**Powered walking exoskeleton for the legs**

**Who and why**
- Rehabilitation clinics and gait laboratories. Patients with weak legs practise walking and rising from a chair; researchers need the joint data.
- Each one is ordered for a single site and fitted to its patients. About 20 a year.

**Wearer**
- Up to 100 kg and 1.50 to 1.75 m tall without exchanging parts; keeps balance with crutches.
- Worn over clothes and shoes. Girths up to 650 mm at the upper thigh and 420 mm at the calf.
- Hip width can be set at least 60 mm narrower for slim wearers.

**Performance**
- Powered hip, knee and ankle on both legs: 40 N m lasting at each joint, 80 N m for a few seconds, 110 degrees a second.
- Hip 25 degrees back to 90 forward; knee straight to 90; ankle 25 each way. A control fault must not force a joint beyond the body's range.
- Angle and torque measured at each joint, contact at heel and toe; data by CAN and radio.

**Limits**
- 17 kg with battery.
- 650 mm over the rigid parts at the hips; must pass an 850 mm clinic door with its cables.
- A helper may lift with 500 N at a grip on each side.

**Power and safety**
- Uses the clinics' exchangeable pack: 19.2 V, 207 Wh, 240 x 190 x 60 mm, 2.4 kg. Two hours of walking at a mean of 96 W.
- Wearer and helper can both reach an emergency stop.
- Without power, no joint may yield faster than 20 degrees a second under 40 N m.

**Surroundings**
- Dry indoor rooms, smooth floors, daily use.

**Maker**
- A small workshop with machining, sheet-metal work, welding, printing and sewing; suppliers for castings, mouldings, forgings, gears, circuit boards and surface treatment.

The designer's answer:

**What the brief asks of the structure**

The torque sets the sizes, since the wearer's weight goes through the soles to the floor. I size for 40 N m lasting and for 92 N m, the peak of the gear set chosen below. Both hips at peak put 184 N m into the trunk. A helper adds 500 N at each grip.

**Design decisions**

1. **A drive on each joint axis.** Motors on the back with pull cables would lighten the legs. But 92 N m on a pulley of 50 mm radius means 1,840 N in a cable, and sheath friction that changes with every bend would spoil torque control. Six drives therefore sit outside the joints. Each is 119 mm deep from the output arm's inner face to the cap. The hip drives start 205 mm from the middle, so the width is 2 x (205 + 119) = 648 mm.

2. **Strain wave gearing, 160 to 1.** The frameless 50 x 14 motor gives 0.42 N m at 3,500 rpm.
   - Speed: 3,500 / 160 x 6 = 131 degrees a second.
   - Torque: 0.42 x 160 = 67 N m before losses, so 40 N m needs 60 % efficiency. At 100 to 1 it would need 95 %, which no such gear gives.
   - A planetary gear would need about three stages, with more length and play.

3. **One short stack carries the limb.** A crossed roller bearing, 40 x 65 x 10, takes radial, axial and tilting load. Flanges stop 0.3 mm short, so their screws clamp the bearing rings. At a friction of 0.15:
   - hub to limb: 8 x 4 kN x 0.15 x 21.7 mm = 104 N m;
   - housing to arm: 6 x 4 kN x 0.15 x 30.5 mm = 110 N m.

   Both exceed 92. If friction falls short, dowels of 3 and 4 mm take over, at no more than 2.7 kN each. All these M4 screws get 3 N m. On the hub, more would overload its shoulder, which is only 2 mm thick.

4. **Torque measured on the fixed side.** Two slots leave a neck of 26 x 10 mm in the upper arm. At 40 N m it sees 40,000 x 6 / (10 x 26²) = 36 MPa, or 0.05 % strain. Gauges on its flanks need no lead across the joint. A rod through the hollow rotor shaft brings the output angle to a magnet facing the drive board.

5. **Steel ends each range.** The lower arm meets a polyurethane buffer 1.7 degrees early, then a hardened collar on a 6 mm pin. The lever is 33 mm, so 92 N m presses with 2.8 kN. About 3 mm from the pin's root that bends it to about 390 MPa, which hardened steel takes. A cup that turns with the arm shuts the pinch points in.

6. **Electrical damping without power.** Six mechanical brakes would hold the joints but add mass and length. Each drive board shorts its motor's phases instead. I estimate 13 degrees a second at 40 N m. The wearer sinks slowly and is not held.

7. **Slotted arms and flat bars set the leg length.** Telescopic tubes need round clamps that can twist. A 21.9 x 10 mm bar in a channel passes torque by its flanks. At a screw hole, 92 N m gives about 117 MPa. Slots and a second pair of holes set thigh and shank from 364 to 434 mm. The cuff carriers are the nuts of the link screws.

8. **Cuffs with folded-back straps.** Two cuffs a link stand 163 mm apart. Hip and knee at 40 N m each can load a cuff with 80 / 0.163 = 490 N. Shells are 5 mm 7075, sized for both joints at peak. Hook tape grips anywhere on the loop-faced webbing, so one strap fits many girths.

9. **A plate under the shoe.** It is 285 x 108 x 6 mm, with a rubber outsole. At the ankle's peak, the instep strap pulls at most 92 / 0.09 / 2 = 511 N a side, if taken as upright 90 mm ahead of the axis; it leans forward, which lengthens the lever. A webbing sling bonded under the plate takes it, so the seams need not hold on metal.

10. **A pelvic frame that can be reset.** A welded hoop would be lighter but fits one hip width. Two L-shaped crossbars slide in the back plate and give 648, 608 or 568 mm; the side bars shift by 20 mm in depth. The 40 x 14 mm crossbar sees about 44 MPa in torsion at 92 N m, and its 28 x 9 mm leg about 78 MPa in bending; at the holes I estimate up to 150 MPa. A 10 mm spine passes both hips' torque to corset and belts. At 184 N m it sees 150 to 190 MPa, depending on how much the shell's lower tab takes.

11. **Battery high on the spine.** A keyed pocket with a sprung catch lets the pack be changed without tools. The controller sits below it. The stop button stands head up inside the right side bar.

12. **Cables loop outside the joints.** Each leg is a chain of jumpers with power, CAN and a run line. A tie 210 mm below hip and knee keeps the loops to about 60 mm beyond the covers. Coded plugs don't fit another circuit's socket.

**How it is made, at 20 a year**

Even the stop collars, the most numerous made piece, reach only 240 a year, so nothing gets a mould.
- Arms, bars, hip clamps, crossbars, foot brackets, cuff shells and back plate: milled 7075. Channels are open to the cutter.
- Hubs, housings, motor flanges, cans and shafts: turned 7075, then drilled or milled. Seats share one axis.
- Handles and spacers: turned 6061. Cuff carriers: milled 6061.
- Seal rings, cup clamps and rods: turned 303 stainless; stop collars: hardened 420; magnet holders: brass.
- Covers, cases, cradle and guards: printed PA12, which allows pockets and a sprung tongue in one piece.
- Footplates and spine: laser-cut 7075, then drilled.
- Corset shell: ABS sheet, cut and bent hot.
- Foam, felt, rubber and webbing: cut, then glued or sewn.
- Bought: gear sets, motors, bearings, seals, sensors, connectors, battery, switches, buckles and fasteners. Circuit boards are made outside.

**Assembly**

1. Bond the gauges; fit bearing, seal, hub and housing to the upper arm.
2. Add stops, seal ring, lower arm and guard.
3. Fit spline and cup, then the rotor unit, then the can with its stator.
4. Screw in the sensor rod; add board, sockets and cover.
5. Join the drives by link bars and cuffs; add the feet.
6. Build frame and corset, hang on the legs, thread the straps, plug in the cables and tie them.
7. Slide in the battery and try the stop: every joint must turn stiffly.

For service, the cover comes off first, then the board, once its three motor leads are unsoldered, then the sensor rod, and only then the motor.

**Check against the brief**

- 20 a year: met, without moulds.
- Wearer of 100 kg: met; the soles stand on the floor.
- Height 1.50 to 1.75 m: met by links of 364 to 434 mm, taking each as about 0.245 of body height.
- Clothes and shoes: met by open cuffs and a plate under the shoe.
- Girths: the straps reach about 745 mm at the thigh and 480 mm at the calf, estimated. The thigh cuffs leave 360 mm between them, where two round thighs of 650 mm, each with 5.5 mm of pad and strap on its inner side, would need 425: **missed** unless the flesh gives way, to be tested. Longer crossbars with one more row of holes would cure it at 648 + 65 = 713 mm over the hips, still set down to 593; the buyer must choose.
- Hip width: met, 80 mm of setting.
- 40 N m lasting: to be tested for gear efficiency and heat.
- 80 N m for seconds: to be tested. The gear bears 92 N m. Three drives of one leg at peak and full speed need 3 x 92 x 2.27 = 626 W, or 33 A before losses; a leg is allowed 30 A for 2 s, so the controller then slows them. The brief's 80 N m at 110 degrees a second needs 24 A before losses, and over 30 below 80 % efficiency: **missed** for all three at once. The buyer must say whether a larger supply is needed.
- 110 degrees a second: met, 131.
- Ranges: met for movement. Hip 30 back and 105 forward, knee 5 past straight to 105, ankle 30 each way, each ended by steel. **Missed** for a control fault: most ankles bend upward only about 20 degrees, and the other ends too may pass what a patient's joints allow. So the steel stops of every joint must be settable to each patient's measured range. The ring has only six places, for pins that are pressed in. Finer steps clear of the ring screws, and a pin that can be moved but can't work loose, have to be worked out. Whether they survive a runaway drive at full speed is to be tested.
- Sensing and data: met for angle, sole contact, CAN and radio, each with its device. Torque isn't shown: the gauges sit about 54 mm from the axis, so 100 N across the arm adds 5 N m. A second pair further up, to subtract this, has to be worked out.
- 17 kg: **missed**, about 19.7 kg estimated. Solid milled bars and six full drives cost the difference. No cheap change saves 2.7 kg, and groin straps, a second stop button and any longer crossbars will add to it; the buyer must say whether this may stand.
- 650 mm at the hips: met, 648 mm. Paint and the tolerance of the printed covers can add a few tenths, which drives 120 mm deep would leave no room for.
- 850 mm door: met, about 770 mm over the cable loops. Longer crossbars would make it about 835, which must then be measured.
- 500 N at each grip: met by grip and frame. At the grip's tip it needs 4.3 kN in the M8 screw, which yields at about 16 in A2-70, and bends the crossbar to about 34 MPa. **Missed** at the wearer: only the belts' grip keeps the corset from riding up, and how far it does is to be tested. Groin straps must hold it down. Their anchors, for 1,000 N in all, and a path clear of the thigh straps when the hip bends have to be worked out.
- Given pack: met in volts, size and weight. The buyer must confirm that it has the keyway, recess and M17 lead that cradle and socket need, and gives 60 A for 2 s; otherwise cradle, socket or the drives' current limit must change.
- Two hours: 207 / 96 = 2.2 h; the mean power is to be tested. A pack that has lost over 7 % of its capacity falls short; when packs are retired must be agreed.
- Emergency stop: met for the helper. **Missed** for the wearer, who reaches it with the right hand only, about 160 mm behind the hip axis; even that is to be tested. A second button in series, in front on the upper belt, must serve either hand. Its box beside the buckle, and a lead for both of its circuits that lets the belt open, have to be worked out.
- 20 degrees a second without power: 13 estimated; copper at 120 °C, with 1.4 times its resistance at 20, could make it 18, and hot magnets more. To be worked out and tested hot.
- Dry indoor use: met; no protection against water is claimed.
- Daily use: not shown. Fatigue of spine and cuffs, and the life of gears, cables and straps, have to be worked out.

The cuffs still need a test. If hip and knee peak together and the cuffs alone take it, each sees 1,130 N. Square to a wing at the strap loop's bar, 55 mm from the nearer cuff screw, that is 62 N m. At the screw hole a short shell of 5 mm has (40 - 4.5) x 5² / 6 = 148 mm³, so it sees about 420 MPa, and 7075 yields at about 500. A shell of 3 mm would see about 1,160 MPa. The thicker shells add 0.3 kg, and they are milled because 7075 of 5 mm can crack in so tight a bend. Pelvis and foot should carry part of that load; this, and the hold of loops and rivets, needs a test before full peak torque is released.

**Open points**

The model that follows has none of these changes yet.
- Holding up its release: stop pins, groin straps, second button, torque gauges.
- To be worked out before release, and changed if they fall short: yielding without power when hot, fatigue and service life.
- To settle before an order is built: the buyer's answers on girth, weight, supply and pack.

design.py (build123d, millimetres) builds the pieces and their assembly, and ends with product, the parts list, where each made piece names the folder of its shop programs. Its other words: bodies: what moves as one, the first standing still; joins: how the copies of a body hold; joints: a tree, each at 0 in the pose drawn; stops: copies that meet at the end of a range; couples: gears, screws, belts and cables; cables: drawn only; order: each copy with the way it comes from, and how far; show: about six seconds of the product at work; bends: pressed aside as the other moves; carries: the load of its use; yearly: how many are made in a year; spec: the ratings, loads, sizes and flows of such a product; drives: what moves each axis; balances: it walks, flies, swims or balances; unit: two parts of one bought reducer or screw. Part 1 of 4:

FILE: design.py
"""Six-joint lower-limb exoskeleton: hip, knee and ankle drives on two adjustable legs, a pelvic frame and a corset."""
import math

from build123d import *


# ---- Skeleton. The wearer faces -x; her left is side -1. Limb angles are from plumb, forward positive.
THIGH, SHANK, ANKLE_H = 385, 385, 100  # slots and holes set thigh and shank from 364 to 434; the bars for shorter and taller wearers are left out
HIP_Y = 205  # from the middle to the inner face of a hip drive
LEAN = 20  # trunk, forward
LEFT_THIGH, LEFT_SHANK, RIGHT_THIGH = -7, -15, 16
RANGES = {"hip": (-30, 105), "knee": (-105, 5), "ankle": (-30, 30)}  # forward swing of the lower link
RATED, PEAK, SPEED, RATIO = 40, 92, 130, 160  # N m that the gear set bears; degrees a second at the motor's 3500 rpm
WEARER = 1000  # newtons, at most

# ---- Metric screws
PITCH = {2.5: 0.45, 3: 0.5, 4: 0.7, 5: 0.8, 6: 1, 8: 1.25}
CORE = {2.5: 2.05, 3: 2.5, 4: 3.3, 5: 4.2, 6: 5, 8: 6.8}
CLEAR = {2.5: 2.7, 3: 3.4, 4: 4.5, 5: 5.5, 6: 6.6, 8: 9}
CAP_HEAD = {2.5: (4.5, 2), 3: (5.5, 2.5), 4: (7, 3), 5: (8.5, 4), 6: (10, 5), 8: (13, 6)}  # ISO 4762: diameter, key
BUTTON_HEAD = {3: (5.7, 1.65, 2), 4: (7.6, 2.2, 2.5), 5: (9.5, 2.75, 3), 6: (10.5, 3.3, 4)}  # ISO 7380: diameter, height, key
SUNK_HEAD = {5: (11.2, 3)}  # ISO 10642: diameter, key
WASHER_T, LEAD_IN = 1, 0.5
DOWEL_D, DOWEL_L, DOWEL_PRESS, DOWEL_SLIP, DOWEL_CLEAR = 3, 8, 2.98, 3.02, 3.1  # ISO 8734, with its reamed and drilled holes
RING_DOWEL_D, RING_DOWEL_L, RING_DOWEL_PRESS, RING_DOWEL_SLIP = 4, 10, 3.98, 4.02
DOWEL_SLOT = 0.5  # a dowel that only clocks a part stands in a radial slot, so much longer than wide

# ---- Drive. Its z runs outward along the axis from the inner face of the output arm, its y up the input arm.
ARM_T, ARM_W, ARM_CORNER, ARM_BLEND = 10, 34, 3, 4.5
STEP = ARM_T + 1  # the input arm lies so much further out than the output arm
NECK_Z = STEP + ARM_T
RING_D, RING_Z = 92, 27
SHOULDER_W, SHOULDER_Y = 60, 58
INPUT_L, HIP_ARM_L, OUTPUT_L, ANKLE_ARM_L, DISC_D = 130, 108, 146, 84, 56
INPUT_SLOT, OUTPUT_SLOT = (76, 122), (80, 138)
CHANNEL_W, CHANNEL_DEEP, INPUT_CHANNEL, OUTPUT_CHANNEL = 22, 5, 62, 52
TICK_L, TICK_W, TICK_DEEP, TICK_PITCH, TICKS, TICK_X = 5, 1, 0.3, 5, 7, 11.5
RING_PCD, RING_SCREW_AT, RING_DOWEL_AT, RING_SINK = 80, (0, 72, 108, 180, 252, 288), 90, 8
STOP_D, STOP_L, STOP_LEAD_IN = 6, 26, 1.2
STOP_HOLE = 5.97  # reamed for a press fit
STOP_COLLAR_D, STOP_COLLAR_BORE, STOP_COLLAR_L = 10, 6.1, 5  # hardened, bonded at the root of a stop pin: the arm lies on it at the very end of the range
BUFFER_D, BUFFER_BORE, BUFFER_L = 12, 5.8, 5  # stretched over the pin's tip, it cushions the last 1.7 degrees, and the collar keeps it from being crushed
SINK_D = 8  # counterbore for M4
SEAL_D, SEAL_OD, SEAL_W = 50, 58, 4
BEARING_D, BEARING_OD, BEARING_W = 40, 65, 10  # crossed roller bearing, seats H7 and g6
BEARING_Z = STEP + SEAL_W
HUB_PILOT_D, PILOT_L, HUB_SHOULDER_D, HUB_PCD, HUB_DOWEL_PCD, HUB_SCREWS, HUB_SINK, HUB_THREAD = 20, 3, 46, 31, 34, 8, 4.5, 7.5
HUB_PILOT_PLAY = 0.3  # this pilot only leads the arm onto its two dowels, one in a hole and one in a slot
# Strain wave set, cup type, size 20
SPLINE_D, SPLINE_W, SPLINE_PCD, SPLINE_SCREWS, TEETH_D = 70, 7.5, 62, 12, 50.8
CUP_Z, CUP_L, BOSS_D, BOSS_T, BOSS_BORE, BOSS_PCD, BOSS_DOWEL_PCD, CUP_THREAD, CLAMP_T = RING_Z, 21.3, 32, 4.3, 16, 24, 27, 10, 3
SPLINE_Z = CUP_Z + CUP_L
SPLINE_TOP = SPLINE_Z + SPLINE_W
WAVE_HUB_D, WAVE_TOP, SHAFT_D = 21, SPLINE_TOP + 4.7, 9
KEY_W, KEY_L, KEY_DEEP = 3, 10, 1.8  # DIN 6885 A
KEY_Z = (SPLINE_Z + WAVE_TOP) / 2
HOUSING_FLANGE_D, HOUSING_FLANGE_Z, HOUSING_D, HOUSING_BORE, SPLINE_THREAD = 88, 35.5, 76, 54, 8
HOUSING_FLAT, HOUSING_FLAT_AT = 36.5, (36, 144, 216, 324)  # lighten the flange between its screws
WAIST_D, WAIST_TOP, CLOCK_AT, CLOCK_L = 68, 46, 15, 20  # of the housing; the pin that clocks spline, motor flange and can
O_RING_CORD, O_RING_GROOVE_D, O_RING_Z, O_RING_GAP = 1.5, 74.2, 52.5, 1.2
FLANGE_Z, CAN_FLANGE_Z, CAN_D, CAN_TOP = 59, 61.5, 54, 100.5
BALL_D, BALL_OD, BALL_W, BALL_INNER, BALL_LIP, BALL_Z = 12, 21, 5, 14.9, 18, (62, 94)  # 6801, seats H7 and k5
# Frameless motor 50 x 14
STATOR_D, STATOR_BORE, STATOR_L, STATOR_Z, WINDING_H, WINDING_D = 50, 35, 14, 72, 4, 46.8
ROTOR_D, ROTOR_BORE, ROTOR_OUT = 33.8, 26, 2
LEAD_R, LEAD_D, LEAD_AT, LEAD_HOLE, HALL_HOLE = 21, 1.4, (160, 180, 200), 4, 4
SHAFT_Z, SHAFT_BORE, REAR_BORE = 45.5, 3.6, 5.8
BUSH_SEAT, BUSH_Z = 5.98, 90  # the bush steadies the sensor rod in the rotor shaft
ROD_D, ROD_HOLE, STUB_D, STUB_L, STUB_THREAD, STUB_RELIEF = 2.96, 3, 2.5, 5.5, 6.5, (1.9, 1.5)
MAGNET_D, MAGNET_T, MAGNET_TOP = 6, 2.5, 103.8  # a solid disc: 46 mT at the encoder's Hall circle, which wants 35 to 70
HOLDER_D, HOLDER_AF, HOLDER_SHANK, HOLDER_Z, HOLDER_POCKET = 9, 8, 5, (95, 99.8, 103.3), 6.05
BOARD_D, BOARD_T, BOARD_PCD, BOARD_SCREW_AT, STANDOFF_L, PHASE_HOLE = 54, 1.6, 45, (0, 120, 240), 6, 1.75
BUS_PLUG_AT, HALL_PLUG_AT, SENSOR_PLUG_AT, RUN_PLUG_AT = ((2, 18), (-0.5, -18)), (16, 10), (16, -9.5), (9.7, -19)  # under the drive board
BOARD_Z = CAN_TOP + STANDOFF_L
HALL_AT = 20
NECK_W, RELIEF_W, RELIEF_Y = 26, 7, (48, 59)  # two slots leave a neck that the rated torque strains by 0.05 %
GAUGE, GAUGE_Y = (0.5, 9, 6), sum(RELIEF_Y) / 2  # one on each flank of the neck, where sideways bending has its neutral axis
HEAT_PAD, HEAT_PAD_X, HEAT_PAD_SQUEEZE = (8, 30), -13.5, 0.5  # between the board's bridge and the motor can
GUARD_D, GUARD_BORE, GUARD_T, GUARD_GAP, GUARD_PCD, GUARD_SCREW_AT, GUARD_THREAD = 98, 39, 2, 1, 48, (90, 225, 315), 5.5
COVER_D, CAP_D, CREASE_Z, COVER_TOP, COVER_WALL = 106, 52, 50, 119, 2
SHELF_Z, SHELF_T, SCOOP_R, SOCKET_R, SOCKET_AT = 68, 3, 33, 43, (90, -10)
LUG_X, LUG_Y, LUG_D, LUG_H, CHIN_Z, CHIN_THREAD = 24, 52, 11, 7, 19, 7
HUMP_W, HUMP_Y, HUMP_Z, HUMP_ROUND = 28, 61, 42, 4
CAP_ROUND, CAP_SEAM_D, CAP_SEAM_W, CAP_SEAM_DEEP, LUG_ROUND = 1, 48, 0.8, 0.4, 1.5
# Circular connectors, M12 x 1 and M17 x 1. A socket goes in from behind: its hexagon lies in a pocket, and its nut is outside.
SOCKET_D, BATTERY_SOCKET_D, SOCKET_H, SOCKET_PLAY, FLANGE_T, NUT_T, TAIL_H = 12, 17, 6, 0.3, 3, 2.5, 4
SOCKET_AF = {SOCKET_D: 14, BATTERY_SOCKET_D: 19}
BUS_KEYS, SENSOR_KEYS, CAN_KEYS, BATTERY_KEYS = (0, 90), (0, 180), (0, 120), (0,)  # codings L, A and B: no plug fits another circuit's socket
CODE_W, CODE_H = 1.4, 1
PLUG_WALL, PLUG_RING_H, PLUG_ELBOW, PLUG_ARM, PLUG_L, PLUG_GROOVES = 1.5, 18, 28, 33, 46, (8, 11.5, 15)
CABLE_D, SLEEVE_L, COUPLING_D, COUPLING_L, COUPLING_RING_L = 6.5, 24, 10, 34, 11
BATTERY_LEAD_D, STOP_LEAD_D, GLAND_D, GLAND_AF, GLAND_THREAD, GLAND_H, GLAND_NUT_T = 9, 5, 12, 15, 8, 22, 4

# ---- Links and cuffs. A cuff's x runs fore and aft, its y toward the limb, its z up the link.
BAR_PLAY = 0.1  # of a bar in its channel
BAR_W, BAR_T, BAR_END, BAR_CORNER, SCREW_PITCH = CHANNEL_W - BAR_PLAY, 10, 16, 5, 22
BAR_EXTRA = 33  # a second pair of holes, so much higher, for long legs
CUFF_AT = (121, 284)  # below the upper joint
TIE_AT, TIE_W, TIE_T, TIE_HEAD = 210, 3.6, 1.2, (4.6, 6.4, 6.2)  # a cable tie holds each jumper to its bar, between the arms
CARRIER_W, CARRIER_T, CARRIER_H, CARRIER_CORNER, CARRIER_SCREW_X = 44, 10, (60, 36), 3, 13
CARRIER_POCKET, CARRIER_POCKET_Y = (34, 10, 8), 22  # two lighten the tall one, under its shell
SHELL_T, SHELL_H, SHELL_FLAT, SHELL_BEND, WING, WING_L, RIVET_AT = 5, (68, 40), 36, 24.5, 35, 26, 8  # milled; a wing bears hip and knee at peak, at 420 MPa
LINER_T, LINER_OVER = 5, 3
CHAPE_T, LOOP_WIRE, LOOP_HINGE, LOOP_BAR = 1, 3, 17, 27
STRAP_W, STRAP_T, PAD_T, PAD_ARC = 25, 1.5, 4, 190
FOLD_END, SEAM_L = (110, 0, 85, 65), 25  # degrees that a strap's free end reaches past the limb's inner side; the fold that sews a strap to a loop or ring
HOOK_T, HOOK_L, FOOT_HOOK_L = 1.5, (160, 110, 140, 110), 100  # hook tape, sewn to a strap's free end; it grips anywhere on the webbing's loop face
LIMB_R = (76, 62, 54, 42)  # upper and lower thigh, calf, ankle
PAD_W = (55, 55, 50, 45)
TAIL_L, TAIL_LAP, TAIL_RISE = 250, 15, 2  # the free end of the strap above each knee stands out behind the leg

# ---- Foot. Its origin is on the floor, under the ankle axis, in the middle of the plate.
FOOT_IN = 64  # inward of the ankle drive
TOE, HEEL, FOOT_W, HEEL_W = -215, 70, 108, 92
SOLE_T, PLATE_T, INSOLE_T, WEBBING_T = 5, 6, 8, 2
OUTSOLE_T = SOLE_T - WEBBING_T  # one sheet of rubber, under the sole strap and the foam before and behind it
PLATE_SLOT_W, PLATE_SLOTS = 13, ((-185, -90, 19), (-165, -100, 38), (0, 22, 35), (42, 46, 22))  # from x, to x, y: they lighten toe and heel
BRACKET_T, BRACKET_R, BRACKET_W, BRACKET_L, BRACKET_TOP, BRACKET_LIP = 6, 4, 60, 90, 50, 3
CLIP_D, CLIP_W, CLIP_T, CLIP_HOLE, CLIP_REACH, CLIP_END, CLIP_Z, CLIP_THREAD = 4, 10, 1.2, 4.4, 10, 15, 16, 9  # P-clip of the foot's cable
FOOT_LOOP, FOOT_LOOP_END = ((39, -15, 129), (27, -42, 133)), (28, -77, 54)  # that cable, on the ankle drive's fixed and turning side: 190 from plug to clip, so that it bends on 4 diameters at the least and stays off the floor
ANKLE_SCREWS = [(x, -y) for x in (-9, 9) for y in (56, 72)]
PLATE_SCREWS = [(x, y) for x in (-20, 20) for y in (-16, 16)]
SOLE_STRAP_X, SOLE_STRAP_W, SOLE_STRAP_TOP = -90, 50, 58
INSTEP_W, INSTEP_Z, INSTEP_H, INSTEP_R, INSTEP_TILT = 50, 28, 74, 30, 32
HEEL_STRAP_W, HEEL_STRAP_Z, HEEL_STRAP_R = 38, 40, 48
INSTEP_RING, HEEL_RING = (4, 26, 42), (3, -56, -42)  # wire, and where the two bars lie along the strap
FOLD_TIP = 15  # a foot strap's free end reaches so far down the inner side
FOOT_TAIL_L, FOOT_TAIL_DROP, FOOT_TAIL_AT = 140, 20, (-100, 62)
SENSOR_D, SENSOR_X = 18, (48, -160)

# ---- Pelvis. Its x runs back along the side bars, its z up the trunk, from the middle of the hip axis.
SIDE_W, SIDE_T, SIDE_Z, SIDE_FROM, SIDE_TO = 40, 8, 80, 18, 205
SIDE_Y = HIP_Y + STEP  # outer face
SIDE_HOLES_X, SIDE_HOLES_Z, SIDE_BOLT_X = (30, 50, 70), (72, 88), 126  # the holes set the depth; the bolt with the dome nut clamps the crossbar's leg
SIDE_TICK_FROM, SIDE_TICK_Z, SIDE_TICKS = 60, 16, 5
HIP_SCREW_Y = (76, 96)
BLOCK = [(-23, 62), (34, 62), (34, 54), (58, 54), (58, 117), (10, 117), (10, 108), (-23, 108)]  # hip clamp, from the side
BLOCK_FACE, BLOCK_FLANGE, BLOCK_STEP_X, BLOCK_LIP, BLOCK_TICK_X, BLOCK_TICKS = 32, 28, 10, 4, 17, (70, 84, 98)  # the flange keeps the hip screws' tips inside the arm, clear of the side bar
BLOCK_TOP_SCREW, BLOCK_TOP_THREAD = (18, BLOCK[5][1], 26), 11.5
HANDLE_D, HANDLE_L, HANDLE_X, HANDLE_SINK = 24, 100, 190, (14, 9)
HANDLE_BORE = (16, 80)  # so that it bears on its rim
CROSS_T, CROSS_FROM, CROSS_THREAD, CROSS_HOLES_Y, CROSS_HOLES_Z = 14, 60, 16, (70, 90, 110, 130, 150), (70, 90)
LEG_W, LEG_T, LEG_TIP, LEG_BLEND, LEG_STEP_R, LEG_SEAT = 28, 9, 116, 9, 4, 2  # the crossbar's leg runs forward in a channel of the side bar
BOLT_WASHER_D, BOLT_WASHER_T = 18, 1.6  # on the right it also keeps the stop box's ear on a sleeve, which takes the bolt's force
BACK_T, BACK_FACE = 8, HANDLE_X - CROSS_T / 2
BACK_HALF = [(14, 55), (120, 55), (120, 105), (84, 105), (48, 132)]  # back plate, y and z
BACK_NOTCH_Z = 80
BACK_LIP, BACK_GAP = 3, 80  # lips over and under the crossbars, and the gap in them for the case's pedestal
CASE_SCREWS = [(y, z) for y in (-11, 11) for z in (92, 120)]
PEDESTAL_W, PEDESTAL_H, PEDESTAL_T, PEDESTAL_Z = 36, 44, 15, 106  # lets the crossbars slide in under the case
CASE_W, CASE_H, CASE_D, CASE_Z, CASE_WALL, LID_T, PORT_H = 104, 110, 40, 80, 3, 2.5, 26
LID_SCREW_IN, POST_H, TAPPING_L = 6.5, 7, 9.5
MAIN_W, MAIN_H, MAIN_CORNER, MAIN_SCREW_AT = 96, 102, 13, (43.5, 31)
LEG_PLUGS_AT, BATTERY_PLUGS_AT = ((-28, -12), (28, -12)), ((-33, 36), (-25.5, 36))  # on the main board
CAN_PLUGS_AT = ((-28, -22), (28, -22), (-22, -37))  # left, right, outside
STOP_PLUG_AT, SWITCH_PLUG_AT = (42, -17), (20, -38)
BATTERY_PORT_Y, GLAND_Y, SWITCH_AT, SWITCH_RIM, SWITCH_RIM_T, SWITCH_RIM_H = -29, 26, (0, -32), (26, 20), 2.5, 7
BOX_W, BOX_H, BOX_WALL, BOX_CORNER, BOX_X, BOX_TOP, BOX_EAR, BOX_LIP = 40, 54, 2.5, 5, 158, 104, 10, 6  # of the stop button
SPACER_D, SPACER_L = 14, 38
SPINE_T, SPINE_W, SPINE_Z, SPINE_WINDOW = 10, 80, (78, 316), ((158, 8), (282, 22))  # the window's ends: height and radius; 150 MPa at both hips' peak
SPINE_BACK = BACK_FACE - BACK_T - SPACER_L
SPINE_SCREWS, CORSET_SCREWS, CRADLE_SCREWS = [[(y, z) for y in (-30, 30) for z in rows] for rows in ((88, 122), (105, 295), (215, 258))]
BATTERY_W, BATTERY_H, BATTERY_T, BATTERY_Z, BATTERY_LEAD_Z = 190, 240, 60, 170, 135
CRADLE_H, CRADLE_WALL, CRADLE_RIB, CRADLE_PLAY, LATCH_W, LATCH_Z, BARB, LATCH_LIP = 115, 2.5, 8.5, 0.3, 30, 100, 1.5, 8
LATCH_T, LATCH_L, CRADLE_FLARE, CRADLE_RIB_Z = 3.5, 55, 3, (200, 272)  # the ribs lie between the belts
PACK_KEY, PACK_KEY_Y, PACK_CHAMFER = (3, 4, 105), 14, 2  # the battery goes in one way round only
CRADLE_WINDOW, CRADLE_WINDOW_Y = (40, 75), 62
BATTERY_X = SPINE_BACK + CRADLE_RIB + CRADLE_PLAY + BATTERY_T / 2
CORSET_X, CORSET_Y, CORSET_REAR_R, CORSET_FRONT_R, CORSET_FRONT_X, CORSET_TURN = SPINE_BACK - SPINE_T, 165, 76, 52, -55, 45  # outside of the shell
# Corset layers: depth under the shell's outside, thickness, front flap, its corner, top, foot in front, behind and at the tab, half the tab
CORSET_SHELL = (0, 3, 16, 15, 358, 152, 104, 60, 45)
CORSET_PAD = (3, 6, 50, 42, 382, 132, 96, 54, 52)
CORSET_LINING = (9, 1.5, 57, 48, 389, 125, 90, 48, 58)
TRUNK_STRAP_W, TRUNK_STRAP_Z, TRUNK_STRAP_X, TRUNK_RIVET_X = 38, (177, 295), -138, -25
BUCKLE_Y, BUCKLE_WRAP, BUCKLE_FOLD = -48, 4.2, 32
HIP_PLUG_TURN, PLUG_TURN = -20, 100  # the hip plugs point back, the others up
BELLY_PAD, BELLY_PAD_Y = (100, 66), 46

UP = (Align.CENTER, Align.CENTER, Align.MIN)
DOWN = (Align.CENTER, Align.CENTER, Align.MAX)


def polar(radius, angle):
    return radius * math.cos(math.radians(angle)), radius * math.sin(math.radians(angle))


def circle_of(diameter, angles):
    return [polar(diameter / 2, a) for a in angles]


def evenly(count, start=0):
    return [start + 360 * k / count for k in range(count)]


RIGHT_SHANK = -math.degrees(math.acos((polar(THIGH, LEFT_THIGH)[0] + polar(SHANK, LEFT_SHANK)[0] - polar(THIGH, RIGHT_THIGH)[0]) / SHANK))
HIP_H = ANKLE_H + polar(THIGH, LEFT_THIGH)[0] + polar(SHANK, LEFT_SHANK)[0]
RING_SCREWS = circle_of(RING_PCD, RING_SCREW_AT)
HUB_SCREW_AT = circle_of(HUB_PCD, evenly(HUB_SCREWS, 180 / HUB_SCREWS))
CUP_SCREW_AT = circle_of(BOSS_PCD, evenly(HUB_SCREWS))
RING_DOWEL = polar(RING_PCD / 2, RING_DOWEL_AT)
HUB_DOWELS = circle_of(HUB_DOWEL_PCD, evenly(2))
CUP_DOWEL = polar(BOSS_DOWEL_PCD / 2, 180 / HUB_SCREWS)
CLOCK_PIN = circle_of(SPLINE_PCD, [CLOCK_AT])
RELIEF_X = (-(NECK_W + RELIEF_W) / 2, (NECK_W + RELIEF_W) / 2)
SPLINE_SCREW_AT = circle_of(SPLINE_PCD, evenly(SPLINE_SCREWS))
BOARD_SCREWS = circle_of(BOARD_PCD, BOARD_SCREW_AT)
GUARD_SCREWS = circle_of(GUARD_PCD, GUARD_SCREW_AT)
LEADS = circle_of(2 * LEAD_R, LEAD_AT)
LUGS = [(-LUG_X, LUG_Y), (LUG_X, LUG_Y)]


def stop_at(swing):
    """Where the pin stands that ends this swing of the output arm, positive toward -x."""
    flank = math.degrees(math.asin((ARM_W + STOP_COLLAR_D) / RING_PCD))
    return polar(RING_PCD / 2, -90 - math.copysign(abs(swing) + flank, swing))


STOP_HOLES = [stop_at(way * swing) for swing in (5, 30, 105) for way in (-1, 1)]  # one ring serves every joint on either side
BAR_HOLES = [way * (CUFF_AT[1] - CUFF_AT[0]) / 2 + k * SCREW_PITCH / 2 for way in (-1, 1) for k in (-1, 1)]
BAR_HOLES += [y + BAR_EXTRA for y in BAR_HOLES[-2:]]
BAR_L = BAR_HOLES[-1] - BAR_HOLES[0] + 2 * BAR_END


def drill_depth(size, thread):
    return thread + 3 * PITCH[size]


def tapped(size, thread):
    """A blind thread and the tapping drill's hole under it, at the current locations."""
    Hole(size / 2, thread)
    Hole(CORE[size] / 2, drill_depth(size, thread))


def dowel_slot(place, width):
    with BuildSketch() as outline:
        with Locations(place):
            SlotCenterToCenter(DOWEL_SLOT, width, rotation=math.degrees(math.atan2(place[1], place[0])))
    return outline.sketch


def broken(corners):
    """A turned section from (diameter, z) or (diameter, z, chamfer) corners, as (radius, z) points."""
    points = [Vector(c[0] / 2, c[1]) for c in corners]
    section = []
    for k, (corner, point) in enumerate(zip(corners, points)):
        if len(corner) == 3:
            section += [point + (other - point).normalized() * corner[2] for other in (points[k - 1], points[(k + 1) % len(points)])]
        else:
            section.append(point)
    return [(p.X, p.Y) for p in section]


def section_of(corners):
    with BuildSketch(Plane.XZ) as section:
        Polygon(*broken(corners), align=None)
    return section.sketch


def corners_at(sketch, points):
    return [min(sketch.vertices(), key=lambda v: math.hypot(v.X - x, v.Y - y)) for x, y in points]


def runs_of(route):
    """The straight runs, each from and to, of a band that is led round (x, y, radius) turns; a positive radius turns left."""
    runs = []
    for (x0, y0, r0), (x1, y1, r1) in zip(route, route[1:]):
        heading = math.atan2(y1 - y0, x1 - x0) - math.asin((r1 - r0) / math.hypot(x1 - x0, y1 - y0))
        left = Vector(-math.sin(heading), math.cos(heading))
        runs.append((Vector(x0, y0) - left * r0, Vector(x1, y1) - left * r1))
    return runs


def band_section(route, thickness):
    """The section of a strap or bent sheet whose middle follows the route."""
    runs = runs_of(route)
    with BuildSketch() as section:
        with BuildLine():
            ends = []
            for side in (-thickness / 2, thickness / 2):
                edges = [[p + Vector(0, 0, 1).cross((b - a).normalized()) * side for p in (a, b)] for a, b in runs]
                for (a, b), after in zip(edges, edges[1:] + [None]):
                    Line(a, b)
                    if after:
                        TangentArc(b, after[0], tangent=b - a)
                ends.append((edges[0][0], edges[-1][1]))
            Line(ends[0][0], ends[1][0])
            Line(ends[0][1], ends[1][1])
        make_face()
    return section.sketch


def band_corners(part, route):
    """The four short edges at the corners of a band's two ends."""
    runs = runs_of(route)
    edges = []
    for tip, way in ((runs[0][0], runs[0][0] - runs[0][1]), (runs[-1][1], runs[-1][1] - runs[-1][0])):
        across = Vector(0, 0, 1).cross(way.normalized())
        edges += [e for e in part.edges().filter_by(GeomType.LINE) if math.hypot(e.center().X - tip.X, e.center().Y - tip.Y) < 0.01 and abs(e.tangent_at().dot(across)) > 0.99]
    return edges


def make_band(route, thickness, width, corner):
    with BuildPart() as band:
        extrude(band_section(route, thickness), amount=width / 2, both=True)
        fillet(band_corners(band.part, route), corner)
    return band.part


def mirrored_route(half):
    """A route that is symmetric about the y axis, from its half at +x."""
    return [(-x, y, r) for x, y, r in reversed(half) if x] + half


# ================================================================ Catalogue units


def make_dowel(diameter, length, lead=LEAD_IN):
    with BuildPart() as pin:
        with Locations((0, 0, lead)):
            Cylinder(diameter / 2, length - lead, align=UP)
        fillet(pin.edges().sort_by(Axis.Z)[-1], 0.08 * diameter)  # the end that is struck
        Cone(diameter / 2 - lead * math.tan(math.radians(15)), diameter / 2, lead, align=UP)
    return pin.part


SINTERED_BUSH_BORE = 3  # shaft diameter
SINTERED_BUSH_OD = 6  # outside diameter
SINTERED_BUSH_L = 4  # length
SINTERED_BUSH_CH = 0.2  # chamfers


def make_sintered_bush_bush():
    with BuildPart() as bush:
        Cylinder(SINTERED_BUSH_OD / 2, SINTERED_BUSH_L, align=(Align.CENTER, Align.CENTER, Align.MIN))
        Cylinder(SINTERED_BUSH_BORE / 2, 3 * SINTERED_BUSH_L, mode=Mode.SUBTRACT)
        chamfer(bush.edges().filter_by(GeomType.CIRCLE), SINTERED_BUSH_CH)
    return bush.part


ALUMINIUM_SPACER_D = 12  # outer diameter
ALUMINIUM_SPACER_BORE = 6.4  # plain bore, or the thread's major diameter
ALUMINIUM_SPACER_L = 10  # length
ALUMINIUM_SPACER_EDGE = 0.2  # edge break outside
ALUMINIUM_SPACER_LEAD = 0.15  # chamfer of the bore


def make_aluminium_spacer_sleeve():
    with BuildPart() as sleeve:
        Cylinder(ALUMINIUM_SPACER_D / 2, ALUMINIUM_SPACER_L, align=(Align.CENTER, Align.CENTER, Align.MIN))
        chamfer(sleeve.edges().filter_by(GeomType.CIRCLE), ALUMINIUM_SPACER_EDGE)
        Cylinder(ALUMINIUM_SPACER_BORE / 2, ALUMINIUM_SPACER_L, align=(Align.CENTER, Align.CENTER, Align.MIN), mode=Mode.SUBTRACT)
        chamfer(sleeve.edges().filter_by(GeomType.CIRCLE).sort_by(SortBy.RADIUS)[:2], ALUMINIUM_SPACER_LEAD)
    return sleeve.part


CROSSED_ROLLER_BEARING_D = 40  # bore
CROSSED_ROLLER_BEARING_OD = 65  # outer diameter
CROSSED_ROLLER_BEARING_B = 10  # width
CROSSED_ROLLER_BEARING_PITCH = 52.0  # rollers' circle
CROSSED_ROLLER_BEARING_ROLLER = 3.8  # roller diameter, about
CROSSED_ROLLER_BEARING_SEAM = 65  # diameter at which the split shows


def make_crossed_roller_bearing_outer_ring():
    p, h, c = CROSSED_ROLLER_BEARING_PITCH / 2, CROSSED_ROLLER_BEARING_ROLLER * 0.707, CROSSED_ROLLER_BEARING_B / 2
    with BuildPart() as ring:
        with BuildSketch(Plane.XZ):
            with BuildLine():  # the V is the rollers' track
                Polyline((p + 0.25, 0), (CROSSED_ROLLER_BEARING_OD / 2, 0), (CROSSED_ROLLER_BEARING_OD / 2, CROSSED_ROLLER_BEARING_B), (p + 0.25, CROSSED_ROLLER_BEARING_B), (p + 0.25, c + h), (p + 0.25 + h, c), (p + 0.25, c - h), close=True)
            make_face()
        revolve(axis=Axis.Z)
        chamfer(ring.edges().filter_by(GeomType.CIRCLE).group_by(SortBy.RADIUS)[-1], CROSSED_ROLLER_BEARING_B * 0.05)
        with BuildSketch(Plane.XZ):  # the seam, if this is the split ring
            with Locations((CROSSED_ROLLER_BEARING_SEAM / 2, c)):
                Rectangle(0.8, CROSSED_ROLLER_BEARING_B * 0.04)
        revolve(axis=Axis.Z, mode=Mode.SUBTRACT)
    return ring.part


def make_crossed_roller_bearing_inner_ring():
    p, h, c = CROSSED_ROLLER_BEARING_PITCH / 2, CROSSED_ROLLER_BEARING_ROLLER * 0.707, CROSSED_ROLLER_BEARING_B / 2
    with BuildPart() as ring:
        with BuildSketch(Plane.XZ):
            with BuildLine():
                Polyline((CROSSED_ROLLER_BEARING_D / 2, 0), (p - 0.25, 0), (p - 0.25, c - h), (p, c - h), (p + h, c), (p, c + h), (p - 0.25, c + h), (p - 0.25, CROSSED_ROLLER_BEARING_B), (CROSSED_ROLLER_BEARING_D / 2, CROSSED_ROLLER_BEARING_B), close=True)
            make_face()
        revolve(axis=Axis.Z)
        chamfer(ring.edges().filter_by(GeomType.CIRCLE).group_by(SortBy.RADIUS)[0], CROSSED_ROLLER_BEARING_B * 0.05)
        with BuildSketch(Plane.XZ):  # the seam, if this is the split ring
            with Locations((CROSSED_ROLLER_BEARING_SEAM / 2, c)):
                Rectangle(0.8, CROSSED_ROLLER_BEARING_B * 0.04)
        revolve(axis=Axis.Z, mode=Mode.SUBTRACT)
    return ring.part


SIDE_RELEASE_BUCKLE_STRAP = 38  # width of the strap
SIDE_RELEASE_BUCKLE_W = 43.5  # width
SIDE_RELEASE_BUCKLE_H = 8.5  # thickness
SIDE_RELEASE_BUCKLE_L = 63  # length, closed
SIDE_RELEASE_BUCKLE_SOCKET = 41  # length of the socket
SIDE_RELEASE_BUCKLE_SLOT = 4  # length of a strap slot
SIDE_RELEASE_BUCKLE_BAR = 4  # width of a strap bar
SIDE_RELEASE_BUCKLE_WALL = 1.5  # wall over the prongs
SIDE_RELEASE_BUCKLE_RING = 7.5  # length of the socket's closed mouth


def make_side_release_buckle_socket():
    deep = SIDE_RELEASE_BUCKLE_SOCKET - 1.6 * SIDE_RELEASE_BUCKLE_BAR - SIDE_RELEASE_BUCKLE_SLOT  # the pocket for the prongs
    with BuildPart() as socket:
        with BuildSketch():
            with Locations((-SIDE_RELEASE_BUCKLE_SOCKET / 2, 0)):
                RectangleRounded(SIDE_RELEASE_BUCKLE_SOCKET, SIDE_RELEASE_BUCKLE_W, 0.1 * SIDE_RELEASE_BUCKLE_W)
            for side in (-1, 1):  # bays where fingers reach the prongs
                with Locations((-SIDE_RELEASE_BUCKLE_RING - 0.45 * (deep - SIDE_RELEASE_BUCKLE_RING), side * SIDE_RELEASE_BUCKLE_W * 0.62)):
                    Ellipse(0.42 * (deep - SIDE_RELEASE_BUCKLE_RING), 0.27 * SIDE_RELEASE_BUCKLE_W, mode=Mode.SUBTRACT)
        extrude(amount=SIDE_RELEASE_BUCKLE_H)
        with BuildSketch(Plane.XZ):  # side view: thinner towards the strap
            Polygon((0, 0), (0, SIDE_RELEASE_BUCKLE_H), (-deep * 0.7, SIDE_RELEASE_BUCKLE_H), (-SIDE_RELEASE_BUCKLE_SOCKET, 0.72 * SIDE_RELEASE_BUCKLE_H), (-SIDE_RELEASE_BUCKLE_SOCKET, 0.28 * SIDE_RELEASE_BUCKLE_H), (-deep * 0.7, 0), align=None)
        extrude(amount=SIDE_RELEASE_BUCKLE_W, both=True, mode=Mode.INTERSECT)
        fillet(socket.faces().sort_by(Axis.Z)[-1].edges() + socket.faces().sort_by(Axis.Z)[0].edges(), 0.06 * SIDE_RELEASE_BUCKLE_H)
        with Locations((-deep / 2, 0, SIDE_RELEASE_BUCKLE_H / 2)):
            Box(deep, 0.84 * SIDE_RELEASE_BUCKLE_W, SIDE_RELEASE_BUCKLE_H - 2 * SIDE_RELEASE_BUCKLE_WALL, mode=Mode.SUBTRACT)
        with Locations((-SIDE_RELEASE_BUCKLE_RING - 0.43 * (deep - SIDE_RELEASE_BUCKLE_RING), 0, SIDE_RELEASE_BUCKLE_H / 2)):  # the windows at the sides
            Box(0.86 * (deep - SIDE_RELEASE_BUCKLE_RING), SIDE_RELEASE_BUCKLE_W + 1, SIDE_RELEASE_BUCKLE_H - 2 * SIDE_RELEASE_BUCKLE_WALL, mode=Mode.SUBTRACT)
        with Locations((-SIDE_RELEASE_BUCKLE_SOCKET + SIDE_RELEASE_BUCKLE_BAR + SIDE_RELEASE_BUCKLE_SLOT / 2, 0)):
            Box(SIDE_RELEASE_BUCKLE_SLOT, SIDE_RELEASE_BUCKLE_STRAP + 1, 3 * SIDE_RELEASE_BUCKLE_H, mode=Mode.SUBTRACT)
    return socket.part


def make_side_release_buckle_plug():
    tip, base = SIDE_RELEASE_BUCKLE_SOCKET - 1.6 * SIDE_RELEASE_BUCKLE_BAR - SIDE_RELEASE_BUCKLE_SLOT - 1, SIDE_RELEASE_BUCKLE_L - SIDE_RELEASE_BUCKLE_SOCKET
    arm, thick = 0.42 * SIDE_RELEASE_BUCKLE_W - 0.2, 0.09 * SIDE_RELEASE_BUCKLE_W
    with BuildPart() as plug:
        with BuildSketch(Plane.XY.offset(SIDE_RELEASE_BUCKLE_WALL + 0.2)):
            for side in (-1, 1):  # prongs, each with a shoulder behind the socket's mouth
                with BuildLine():
                    Polyline((1, side * (arm - thick)), (1, side * arm), (-SIDE_RELEASE_BUCKLE_RING - 0.2, side * arm), (-SIDE_RELEASE_BUCKLE_RING - 0.2, side * SIDE_RELEASE_BUCKLE_W / 2))
                    Spline((-SIDE_RELEASE_BUCKLE_RING - 0.2, side * SIDE_RELEASE_BUCKLE_W / 2), (-0.5 * (SIDE_RELEASE_BUCKLE_RING + tip), side * 0.47 * SIDE_RELEASE_BUCKLE_W), (-tip, side * 0.24 * SIDE_RELEASE_BUCKLE_W))
                    Polyline((-tip, side * 0.24 * SIDE_RELEASE_BUCKLE_W), (-tip, side * 0.17 * SIDE_RELEASE_BUCKLE_W), (-0.5 * (SIDE_RELEASE_BUCKLE_RING + tip), side * (arm - thick)), (1, side * (arm - thick)))
                make_face()
            with Locations((1 - tip * 0.42, 0)):
                Rectangle(tip * 0.84, 0.12 * SIDE_RELEASE_BUCKLE_W)  # the guide between them
        extrude(amount=SIDE_RELEASE_BUCKLE_H - 2 * SIDE_RELEASE_BUCKLE_WALL - 0.4)
        with BuildSketch(Plane.XZ):  # side view of the half that stays outside
            Polygon((0.1, 0), (0.1, SIDE_RELEASE_BUCKLE_H), (0.2 * base, SIDE_RELEASE_BUCKLE_H), (base, 0.7 * SIDE_RELEASE_BUCKLE_H), (base, 0.3 * SIDE_RELEASE_BUCKLE_H), (0.2 * base, 0), align=None)
        extrude(amount=SIDE_RELEASE_BUCKLE_W / 2, both=True)
        fillet(plug.edges().group_by(Axis.X)[-1].filter_by(Axis.Z), 0.1 * SIDE_RELEASE_BUCKLE_W)
        with Locations(*[(base - SIDE_RELEASE_BUCKLE_BAR - SIDE_RELEASE_BUCKLE_SLOT / 2 - k * (SIDE_RELEASE_BUCKLE_BAR + SIDE_RELEASE_BUCKLE_SLOT), 0) for k in (0, 1)]):
            Box(SIDE_RELEASE_BUCKLE_SLOT, SIDE_RELEASE_BUCKLE_STRAP + 1, 3 * SIDE_RELEASE_BUCKLE_H, mode=Mode.SUBTRACT)
    return plug.part


ROCKER_SWITCH_L = 21  # rim length, in front of the panel
ROCKER_SWITCH_W = 15  # rim width
ROCKER_SWITCH_RIM = 2  # rim thickness
ROCKER_SWITCH_CUT_L = 19.2  # cut-out length
ROCKER_SWITCH_CUT_W = 13  # cut-out width
ROCKER_SWITCH_PANEL_MIN = 0.8  # thinnest panel
ROCKER_SWITCH_PANEL_MAX = 2.5  # thickest panel
ROCKER_SWITCH_DEPTH = 12.5  # body depth behind the panel's front, without the tabs
ROCKER_SWITCH_TILT = 10  # tilt of the rocker to either side
ROCKER_SWITCH_TAB_W = 4.8  # width of the push-on tabs
ROCKER_SWITCH_TAB_L = 7.5  # length of the tabs
ROCKER_SWITCH_TABS = [[0, 0], [7, 0]]  # tabs' places, x and y


def make_rocker_switch_housing():
    with BuildPart() as housing:
        with Locations((0, 0, ROCKER_SWITCH_RIM / 2)):
            Box(ROCKER_SWITCH_L, ROCKER_SWITCH_W, ROCKER_SWITCH_RIM)
        fillet(housing.edges().filter_by(Axis.Z), 1)
        chamfer(housing.faces().sort_by(Axis.Z)[-1].edges(), 0.5)
        with Locations((0, 0, -ROCKER_SWITCH_DEPTH / 2)):
            Box(ROCKER_SWITCH_CUT_L - 0.3, ROCKER_SWITCH_CUT_W - 0.3, ROCKER_SWITCH_DEPTH)
        with BuildSketch(Plane.XZ):  # snap wedges at both ends; their slopes take every panel thickness
            end = ROCKER_SWITCH_CUT_L / 2 - 0.2
            Polygon((end, -ROCKER_SWITCH_PANEL_MIN), (end + 0.75, -ROCKER_SWITCH_PANEL_MAX - 0.4), (end, -ROCKER_SWITCH_DEPTH * 0.65), align=None)
            mirror(about=Plane.YZ)
        extrude(amount=ROCKER_SWITCH_CUT_W * 0.22, both=True)
        with Locations((0, 0, -2.5 - ROCKER_SWITCH_L / 10)):  # well for the rocker
            Box(ROCKER_SWITCH_CUT_L - 2.3, ROCKER_SWITCH_CUT_W - 1.7, ROCKER_SWITCH_L, align=UP, mode=Mode.SUBTRACT)
        with Locations(Location((0, 0, ROCKER_SWITCH_RIM / 2), (90, 0, 0))):
            Cylinder(0.65, ROCKER_SWITCH_CUT_W - 0.8, mode=Mode.SUBTRACT)  # the rocker's pivots snap in here
        with Locations(*[(x, y, -ROCKER_SWITCH_DEPTH - ROCKER_SWITCH_TAB_L / 2) for x, y in ROCKER_SWITCH_TABS]):
            Box(0.8, ROCKER_SWITCH_TAB_W, ROCKER_SWITCH_TAB_L)
        with Locations(*[Location((x, y, -ROCKER_SWITCH_DEPTH - ROCKER_SWITCH_TAB_L * 0.6), (0, 90, 0)) for x, y in ROCKER_SWITCH_TABS]):
            Cylinder(ROCKER_SWITCH_TAB_W / 7, 2, mode=Mode.SUBTRACT)
    return housing.part


def make_rocker_switch_rocker():
    r, slope = ROCKER_SWITCH_CUT_L / 2 - 1.3, math.tan(math.radians(ROCKER_SWITCH_TILT))
    top = ROCKER_SWITCH_RIM / 2 + 0.3  # height of the V's bottom above the pivot
    with BuildPart() as level:
        with BuildSketch(Plane.XZ):
            Circle(r)
            Polygon((0, top), (r, top + r * slope), (r, -2), (-r, -2), (-r, top + r * slope), align=None, mode=Mode.INTERSECT)
        extrude(amount=ROCKER_SWITCH_CUT_W / 2 - 1, both=True)
        with Locations(Location((0, 0, 0), (90, 0, 0))):
            Cylinder(0.6, ROCKER_SWITCH_CUT_W - 0.9)
        with BuildSketch(Plane(Location((0.55 * r, 0, top + 0.55 * r * slope), (0, -ROCKER_SWITCH_TILT, 0)))):
            Rectangle(r * 0.4, 0.6)  # I: on
        extrude(amount=-0.2, mode=Mode.SUBTRACT)
        with BuildSketch(Plane(Location((-0.55 * r, 0, top + 0.55 * r * slope), (0, ROCKER_SWITCH_TILT, 0)))):
            Circle(r * 0.2)  # O: off
            Circle(r * 0.2 - 0.5, mode=Mode.SUBTRACT)
        extrude(amount=-0.2, mode=Mode.SUBTRACT)
    with BuildPart() as rocker:
        with Locations(Location((0, 0, ROCKER_SWITCH_RIM / 2), (0, -ROCKER_SWITCH_TILT, 0))):
            add(level.part)
    return rocker.part


EMERGENCY_STOP_D = 16  # threaded body in the hole
EMERGENCY_STOP_COLLAR = 20  # collar diameter
EMERGENCY_STOP_COLLAR_H = 5  # collar height
EMERGENCY_STOP_HEAD = 30  # mushroom head diameter
EMERGENCY_STOP_HEAD_H = 14  # head height
EMERGENCY_STOP_RISE = 27  # head's top above the panel, without a key
EMERGENCY_STOP_TRAVEL = 4  # travel to the latch
EMERGENCY_STOP_KEY_D = 0  # lock barrel in the head, 0 for twist release
EMERGENCY_STOP_PANEL = 2  # panel thickness that it is drawn for
EMERGENCY_STOP_MAX_PANEL = 3.5  # thickest panel
EMERGENCY_STOP_NUT = 20  # fixing ring diameter
EMERGENCY_STOP_NUT_H = 4  # fixing ring height
EMERGENCY_STOP_DEEP = 28  # depth behind the panel's front, without solder tabs
EMERGENCY_STOP_BLOCK_W = 8.8  # width of one contact block
EMERGENCY_STOP_BLOCK_L = 17.8  # length of the contact blocks
EMERGENCY_STOP_BLOCKS = 2  # contact blocks side by side
EMERGENCY_STOP_SCREW = 0  # head of a terminal screw, turned from behind (0: solder tabs)
EMERGENCY_STOP_TERM_W = 2.8  # solder tab's width (0: screw terminals)
EMERGENCY_STOP_TERM_T = 0.5  # solder tab's thickness
EMERGENCY_STOP_TERM_L = 6  # solder tab's length


def make_emergency_stop_body():
    with BuildPart() as body:
        Cylinder(EMERGENCY_STOP_COLLAR / 2, EMERGENCY_STOP_COLLAR_H, align=UP)
        fillet(body.edges().group_by(Axis.Z)[-1], 1.2)
        Cylinder(EMERGENCY_STOP_D / 2, EMERGENCY_STOP_MAX_PANEL + EMERGENCY_STOP_NUT_H + 2, rotation=(180, 0, 0), align=UP)
        with Locations((0, 0, EMERGENCY_STOP_COLLAR_H)):
            Cylinder(0.41 * EMERGENCY_STOP_D + 0.15, 2 * EMERGENCY_STOP_TRAVEL + 2, mode=Mode.SUBTRACT)  # the head's stem slides here
    return body.part


def make_emergency_stop_head():
    with BuildPart() as head:
        with Locations((0, 0, EMERGENCY_STOP_RISE - EMERGENCY_STOP_HEAD_H / 2)):
            Cylinder(EMERGENCY_STOP_HEAD / 2, EMERGENCY_STOP_HEAD_H)
        fillet(head.edges().group_by(Axis.Z)[-1], 0.5 * EMERGENCY_STOP_HEAD_H)
        fillet(head.edges().group_by(Axis.Z)[0], 1.5)
        with Locations((0, 0, EMERGENCY_STOP_COLLAR_H - 0.8)):
            Cylinder(0.41 * EMERGENCY_STOP_D, EMERGENCY_STOP_RISE - EMERGENCY_STOP_COLLAR_H - 2, align=UP)
        if EMERGENCY_STOP_KEY_D:
            with Locations((0, 0, EMERGENCY_STOP_RISE - 1)):
                Cylinder(EMERGENCY_STOP_KEY_D / 2, 5, align=UP)
            with Locations((0, 0, EMERGENCY_STOP_RISE + 4)):
                Box(2, 0.55 * EMERGENCY_STOP_KEY_D, 6, mode=Mode.SUBTRACT)  # keyway
        else:
            with BuildSketch(Plane.XY.offset(EMERGENCY_STOP_RISE)):  # arrows that show the way to turn
                for a in (0, 120, 240):
                    SlotArc(CenterArc((0, 0), 0.19 * EMERGENCY_STOP_HEAD, a, 60), 0.035 * EMERGENCY_STOP_HEAD)
                    with Locations(Location((0.19 * EMERGENCY_STOP_HEAD * math.cos(math.radians(a)), 0.19 * EMERGENCY_STOP_HEAD * math.sin(math.radians(a)), 0), (0, 0, a + 30))):
                        RegularPolygon(0.07 * EMERGENCY_STOP_HEAD, 3)
            extrude(amount=-0.7, mode=Mode.SUBTRACT)
    return head.part


def make_emergency_stop_nut():
    with BuildPart() as nut:
        with Locations((0, 0, -EMERGENCY_STOP_PANEL - EMERGENCY_STOP_NUT_H / 2)):
            Cylinder(EMERGENCY_STOP_NUT / 2, EMERGENCY_STOP_NUT_H)
            with PolarLocations(EMERGENCY_STOP_NUT / 2, 12):
                Cylinder(0.05 * EMERGENCY_STOP_NUT, EMERGENCY_STOP_NUT_H, mode=Mode.SUBTRACT)
            Cylinder(EMERGENCY_STOP_D / 2, EMERGENCY_STOP_NUT_H, mode=Mode.SUBTRACT)
    return nut.part

def make_emergency_stop_contacts():
    top = -EMERGENCY_STOP_MAX_PANEL - EMERGENCY_STOP_NUT_H - 2
    with BuildPart() as contacts:
        with Locations((0, 0, top - 3)):
            Box(EMERGENCY_STOP_COLLAR, EMERGENCY_STOP_COLLAR, 6)  # coupling on the body's end
        fillet(contacts.edges().filter_by(Axis.Z), 2)
        with Locations((0, 0, (top - 6 - EMERGENCY_STOP_DEEP) / 2)):
            with GridLocations(EMERGENCY_STOP_BLOCK_W, 0, EMERGENCY_STOP_BLOCKS, 1):
                Box(EMERGENCY_STOP_BLOCK_W - 0.3, EMERGENCY_STOP_BLOCK_L, EMERGENCY_STOP_DEEP + top - 6)
        if EMERGENCY_STOP_SCREW:
            with GridLocations(EMERGENCY_STOP_BLOCK_W, EMERGENCY_STOP_BLOCK_L, EMERGENCY_STOP_BLOCKS, 2):
                with Locations((0, 0, 8 - EMERGENCY_STOP_DEEP)):
                    Box(4.5, 12, 4.5, mode=Mode.SUBTRACT)  # the wire goes in at the block's end
            with GridLocations(EMERGENCY_STOP_BLOCK_W, EMERGENCY_STOP_BLOCK_L - 10, EMERGENCY_STOP_BLOCKS, 2):
                with Locations((0, 0, -EMERGENCY_STOP_DEEP)):
                    Cylinder(EMERGENCY_STOP_SCREW / 2 + 0.5, 6, mode=Mode.SUBTRACT)
                with Locations((0, 0, 2.2 - EMERGENCY_STOP_DEEP)):
                    Cylinder(EMERGENCY_STOP_SCREW / 2, 2.4)  # terminal screw, sunk
                with Locations((0, 0, 1 - EMERGENCY_STOP_DEEP)):
                    Box(EMERGENCY_STOP_SCREW, 1, 1.6, mode=Mode.SUBTRACT)
        else:
            with Locations((0, 0, -EMERGENCY_STOP_DEEP - EMERGENCY_STOP_TERM_L / 2)):
                with GridLocations(EMERGENCY_STOP_BLOCK_W, EMERGENCY_STOP_BLOCK_L - 1.6 * EMERGENCY_STOP_TERM_W, EMERGENCY_STOP_BLOCKS, 2):
                    Box(EMERGENCY_STOP_TERM_W, EMERGENCY_STOP_TERM_T, EMERGENCY_STOP_TERM_L)
    return contacts.part


# ================================================================ Drive: made pieces
def input_outline(length):
    with BuildSketch() as outline:
        Circle(RING_D / 2)
        Rectangle(SHOULDER_W, SHOULDER_Y, align=(Align.CENTER, Align.MIN))
        Rectangle(ARM_W, length, align=(Align.CENTER, Align.MIN))
        fillet(corners_at(outline, [(way * SHOULDER_W / 2, SHOULDER_Y) for way in (-1, 1)]), 6)
        fillet(corners_at(outline, [(way * ARM_W / 2, length) for way in (-1, 1)]), ARM_CORNER)
        fillet(corners_at(outline, [p for way in (-1, 1) for p in ((way * ARM_W / 2, SHOULDER_Y), (way * SHOULDER_W / 2, RING_D / 3))]), ARM_BLEND)
    return outline.sketch


def output_outline(length):
    with BuildSketch() as outline:
        Circle(DISC_D / 2)
        Rectangle(ARM_W, length, align=(Align.CENTER, Align.MAX))
        fillet(corners_at(outline, [(way * ARM_W / 2, -length) for way in (-1, 1)]), ARM_CORNER)
        fillet(corners_at(outline, [(way * ARM_W / 2, -DISC_D / 2) for way in (-1, 1)]), 2 * ARM_BLEND)
    return outline.sketch


def channel_outline(length, way):
    start = INPUT_CHANNEL if way > 0 else OUTPUT_CHANNEL
    with BuildSketch() as outline:
        with Locations((0, way * (start + length + 20) / 2)):
            RectangleRounded(CHANNEL_W, length + 20 - start, ARM_BLEND)
    return outline.sketch


def slot_outline(slot, way):
    with BuildSketch() as outline:
        with Locations((0, way * sum(slot) / 2)):
            SlotCenterToCenter(slot[1] - slot[0], CLEAR[5], rotation=90)
    return outline.sketch


def scale_ticks(length, way):
    return [(x, way * (length - TICK_PITCH * (k + 1))) for x in (-TICK_X, TICK_X) for k in range(TICKS)]


def tick_outline(places, length=TICK_L, turn=0):
    with BuildSketch() as outline:
        with Locations(places):
            SlotOverall(length, TICK_W, rotation=turn)
    return outline.sketch


def make_ring_arm(length, sliding):
    """The fixed side of a drive: a ring that seats the output bearing, seal and stop pins, on an arm."""
    with BuildPart() as arm:
        extrude(Pos(Z=STEP) * input_outline(length), amount=ARM_T)
        with Locations((0, 0, NECK_Z)):
            Cylinder(RING_D / 2, RING_Z - NECK_Z, align=UP)
        bore = [(0, STEP), (SEAL_OD + 2 * LEAD_IN, STEP), (SEAL_OD, STEP + LEAD_IN), (SEAL_OD, BEARING_Z), (BEARING_OD, BEARING_Z),
                (BEARING_OD, RING_Z - LEAD_IN), (BEARING_OD + 2 * LEAD_IN, RING_Z), (0, RING_Z)]
        revolve(section_of(bore), axis=Axis.Z, mode=Mode.SUBTRACT)
        with Locations(Plane.XY.offset(STEP)):
            with Locations(RING_SCREWS):
                Hole(CLEAR[4] / 2)
                Hole(SINK_D / 2, RING_SINK)
            with Locations(STOP_HOLES):
                Hole(STOP_HOLE / 2)
            with Locations(LUGS):
                Hole(3 / 2)
        with Locations((*RING_DOWEL, RING_Z)):
            Hole(RING_DOWEL_PRESS / 2, RING_DOWEL_L / 2)
        with Locations(Plane((0, -RING_D / 2, CHIN_Z), z_dir=(0, -1, 0))):
            tapped(3, CHIN_THREAD)
        with BuildSketch():
            with Locations([(x, GAUGE_Y) for x in RELIEF_X]):
                SlotCenterToCenter(RELIEF_Y[1] - RELIEF_Y[0], RELIEF_W, rotation=90)
        extrude(amount=NECK_Z, mode=Mode.SUBTRACT)
        if sliding:
            extrude(Pos(Z=STEP) * channel_outline(length, 1), amount=CHANNEL_DEEP, mode=Mode.SUBTRACT)
            extrude(slot_outline(INPUT_SLOT, 1), amount=NECK_Z, mode=Mode.SUBTRACT)
            extrude(Pos(Z=NECK_Z) * tick_outline(scale_ticks(length, 1)), amount=-TICK_DEEP, mode=Mode.SUBTRACT)
        else:
            with Locations([(0, y) for y in HIP_SCREW_Y]):
                Hole(5 / 2)
    return arm.part


def make_input_arm():
    return make_ring_arm(INPUT_L, True)


def make_hip_arm():
    return make_ring_arm(HIP_ARM_L, False)


def make_disc_arm(length, sliding):
    """The turning side of a drive: a disc on the hub's pilot, whose arm runs between the stop pins."""
    with BuildPart() as arm:
        extrude(output_outline(length), amount=ARM_T)
        Hole(HUB_PILOT_D / 2)
        chamfer(arm.edges(Select.LAST).filter_by(GeomType.CIRCLE).sort_by(Axis.Z)[-1], LEAD_IN)
        with Locations(HUB_SCREW_AT):
            Hole(CLEAR[4] / 2)
            Hole(SINK_D / 2, HUB_SINK)
        with Locations(HUB_DOWELS):
            Hole(DOWEL_PRESS / 2)
        with Locations(GUARD_SCREWS):
            tapped(3, GUARD_THREAD)
        if sliding:
            extrude(channel_outline(length, -1), amount=CHANNEL_DEEP, mode=Mode.SUBTRACT)
            extrude(slot_outline(OUTPUT_SLOT, -1), amount=ARM_T, mode=Mode.SUBTRACT)
            extrude(Pos(Z=ARM_T) * tick_outline(scale_ticks(length, -1)), amount=-TICK_DEEP, mode=Mode.SUBTRACT)
        else:
            with Locations(ANKLE_SCREWS):
                Hole(5 / 2)
    return arm.part


def make_output_arm():
    return make_disc_arm(OUTPUT_L, True)


def make_ankle_arm():
    return make_disc_arm(ANKLE_ARM_L, False)


def make_stop_guard():
    """A cup that turns with the output arm and shuts in the stop pins; its skirt runs close under ring and cover"""
    with BuildPart() as guard:
        Cylinder(GUARD_D / 2, GUARD_T + STEP - GUARD_GAP, align=UP)
        fillet(guard.edges().group_by(Axis.Z)[0], GUARD_T)
        with Locations((0, 0, GUARD_T)):
            Cylinder(GUARD_D / 2 - GUARD_T, STEP, align=UP, mode=Mode.SUBTRACT)
            Box(ARM_W + GUARD_GAP, GUARD_D, STEP, align=(Align.CENTER, Align.MAX, Align.MIN), mode=Mode.SUBTRACT)
        Hole(GUARD_BORE / 2)
        with Locations(GUARD_SCREWS):
            Hole(CLEAR[3] / 2)
    return guard.part


SLIP = 0.02  # taken off a pilot or shaft that slides into a seat
BEARING_TOP = BEARING_Z + BEARING_W
DRAW = 0.3  # left open at a flange, so that its screws press the bearing's ring even at its least width
HUB_FACE, HOUSING_FACE = ARM_T + DRAW, RING_Z + DRAW
ROD_Z, ROD_TOP, CLOCK_Z, DOWEL_ROOM = CUP_Z, MAGNET_TOP - MAGNET_T, CAN_FLANGE_Z - CLOCK_L, DOWEL_L / 2 + 0.5
RING_DOWEL_ROOM, STOP_COLLAR_Z = RING_DOWEL_L / 2 + 0.5, STEP - STOP_COLLAR_L
STOP_COLLAR = [(STOP_COLLAR_BORE, 0, 0.3), (STOP_COLLAR_D, 0, 0.3), (STOP_COLLAR_D, STOP_COLLAR_L, 0.3), (STOP_COLLAR_BORE, STOP_COLLAR_L, 0.3)]
SENSOR_ROD = [(0, ROD_Z - STUB_L), (STUB_D, ROD_Z - STUB_L, 0.3), (STUB_D, ROD_Z), (ROD_D, ROD_Z), (ROD_D, ROD_TOP, 0.3), (0, ROD_TOP)]
MAGNET_HOLDER = [(ROD_HOLE, HOLDER_Z[0]), (HOLDER_SHANK, HOLDER_Z[0], 0.3), (HOLDER_SHANK, HOLDER_Z[1]), (HOLDER_D, HOLDER_Z[1]), (HOLDER_D, HOLDER_Z[2]),
                 (HOLDER_POCKET, HOLDER_Z[2]), (HOLDER_POCKET, ROD_TOP), (ROD_HOLE, ROD_TOP)]
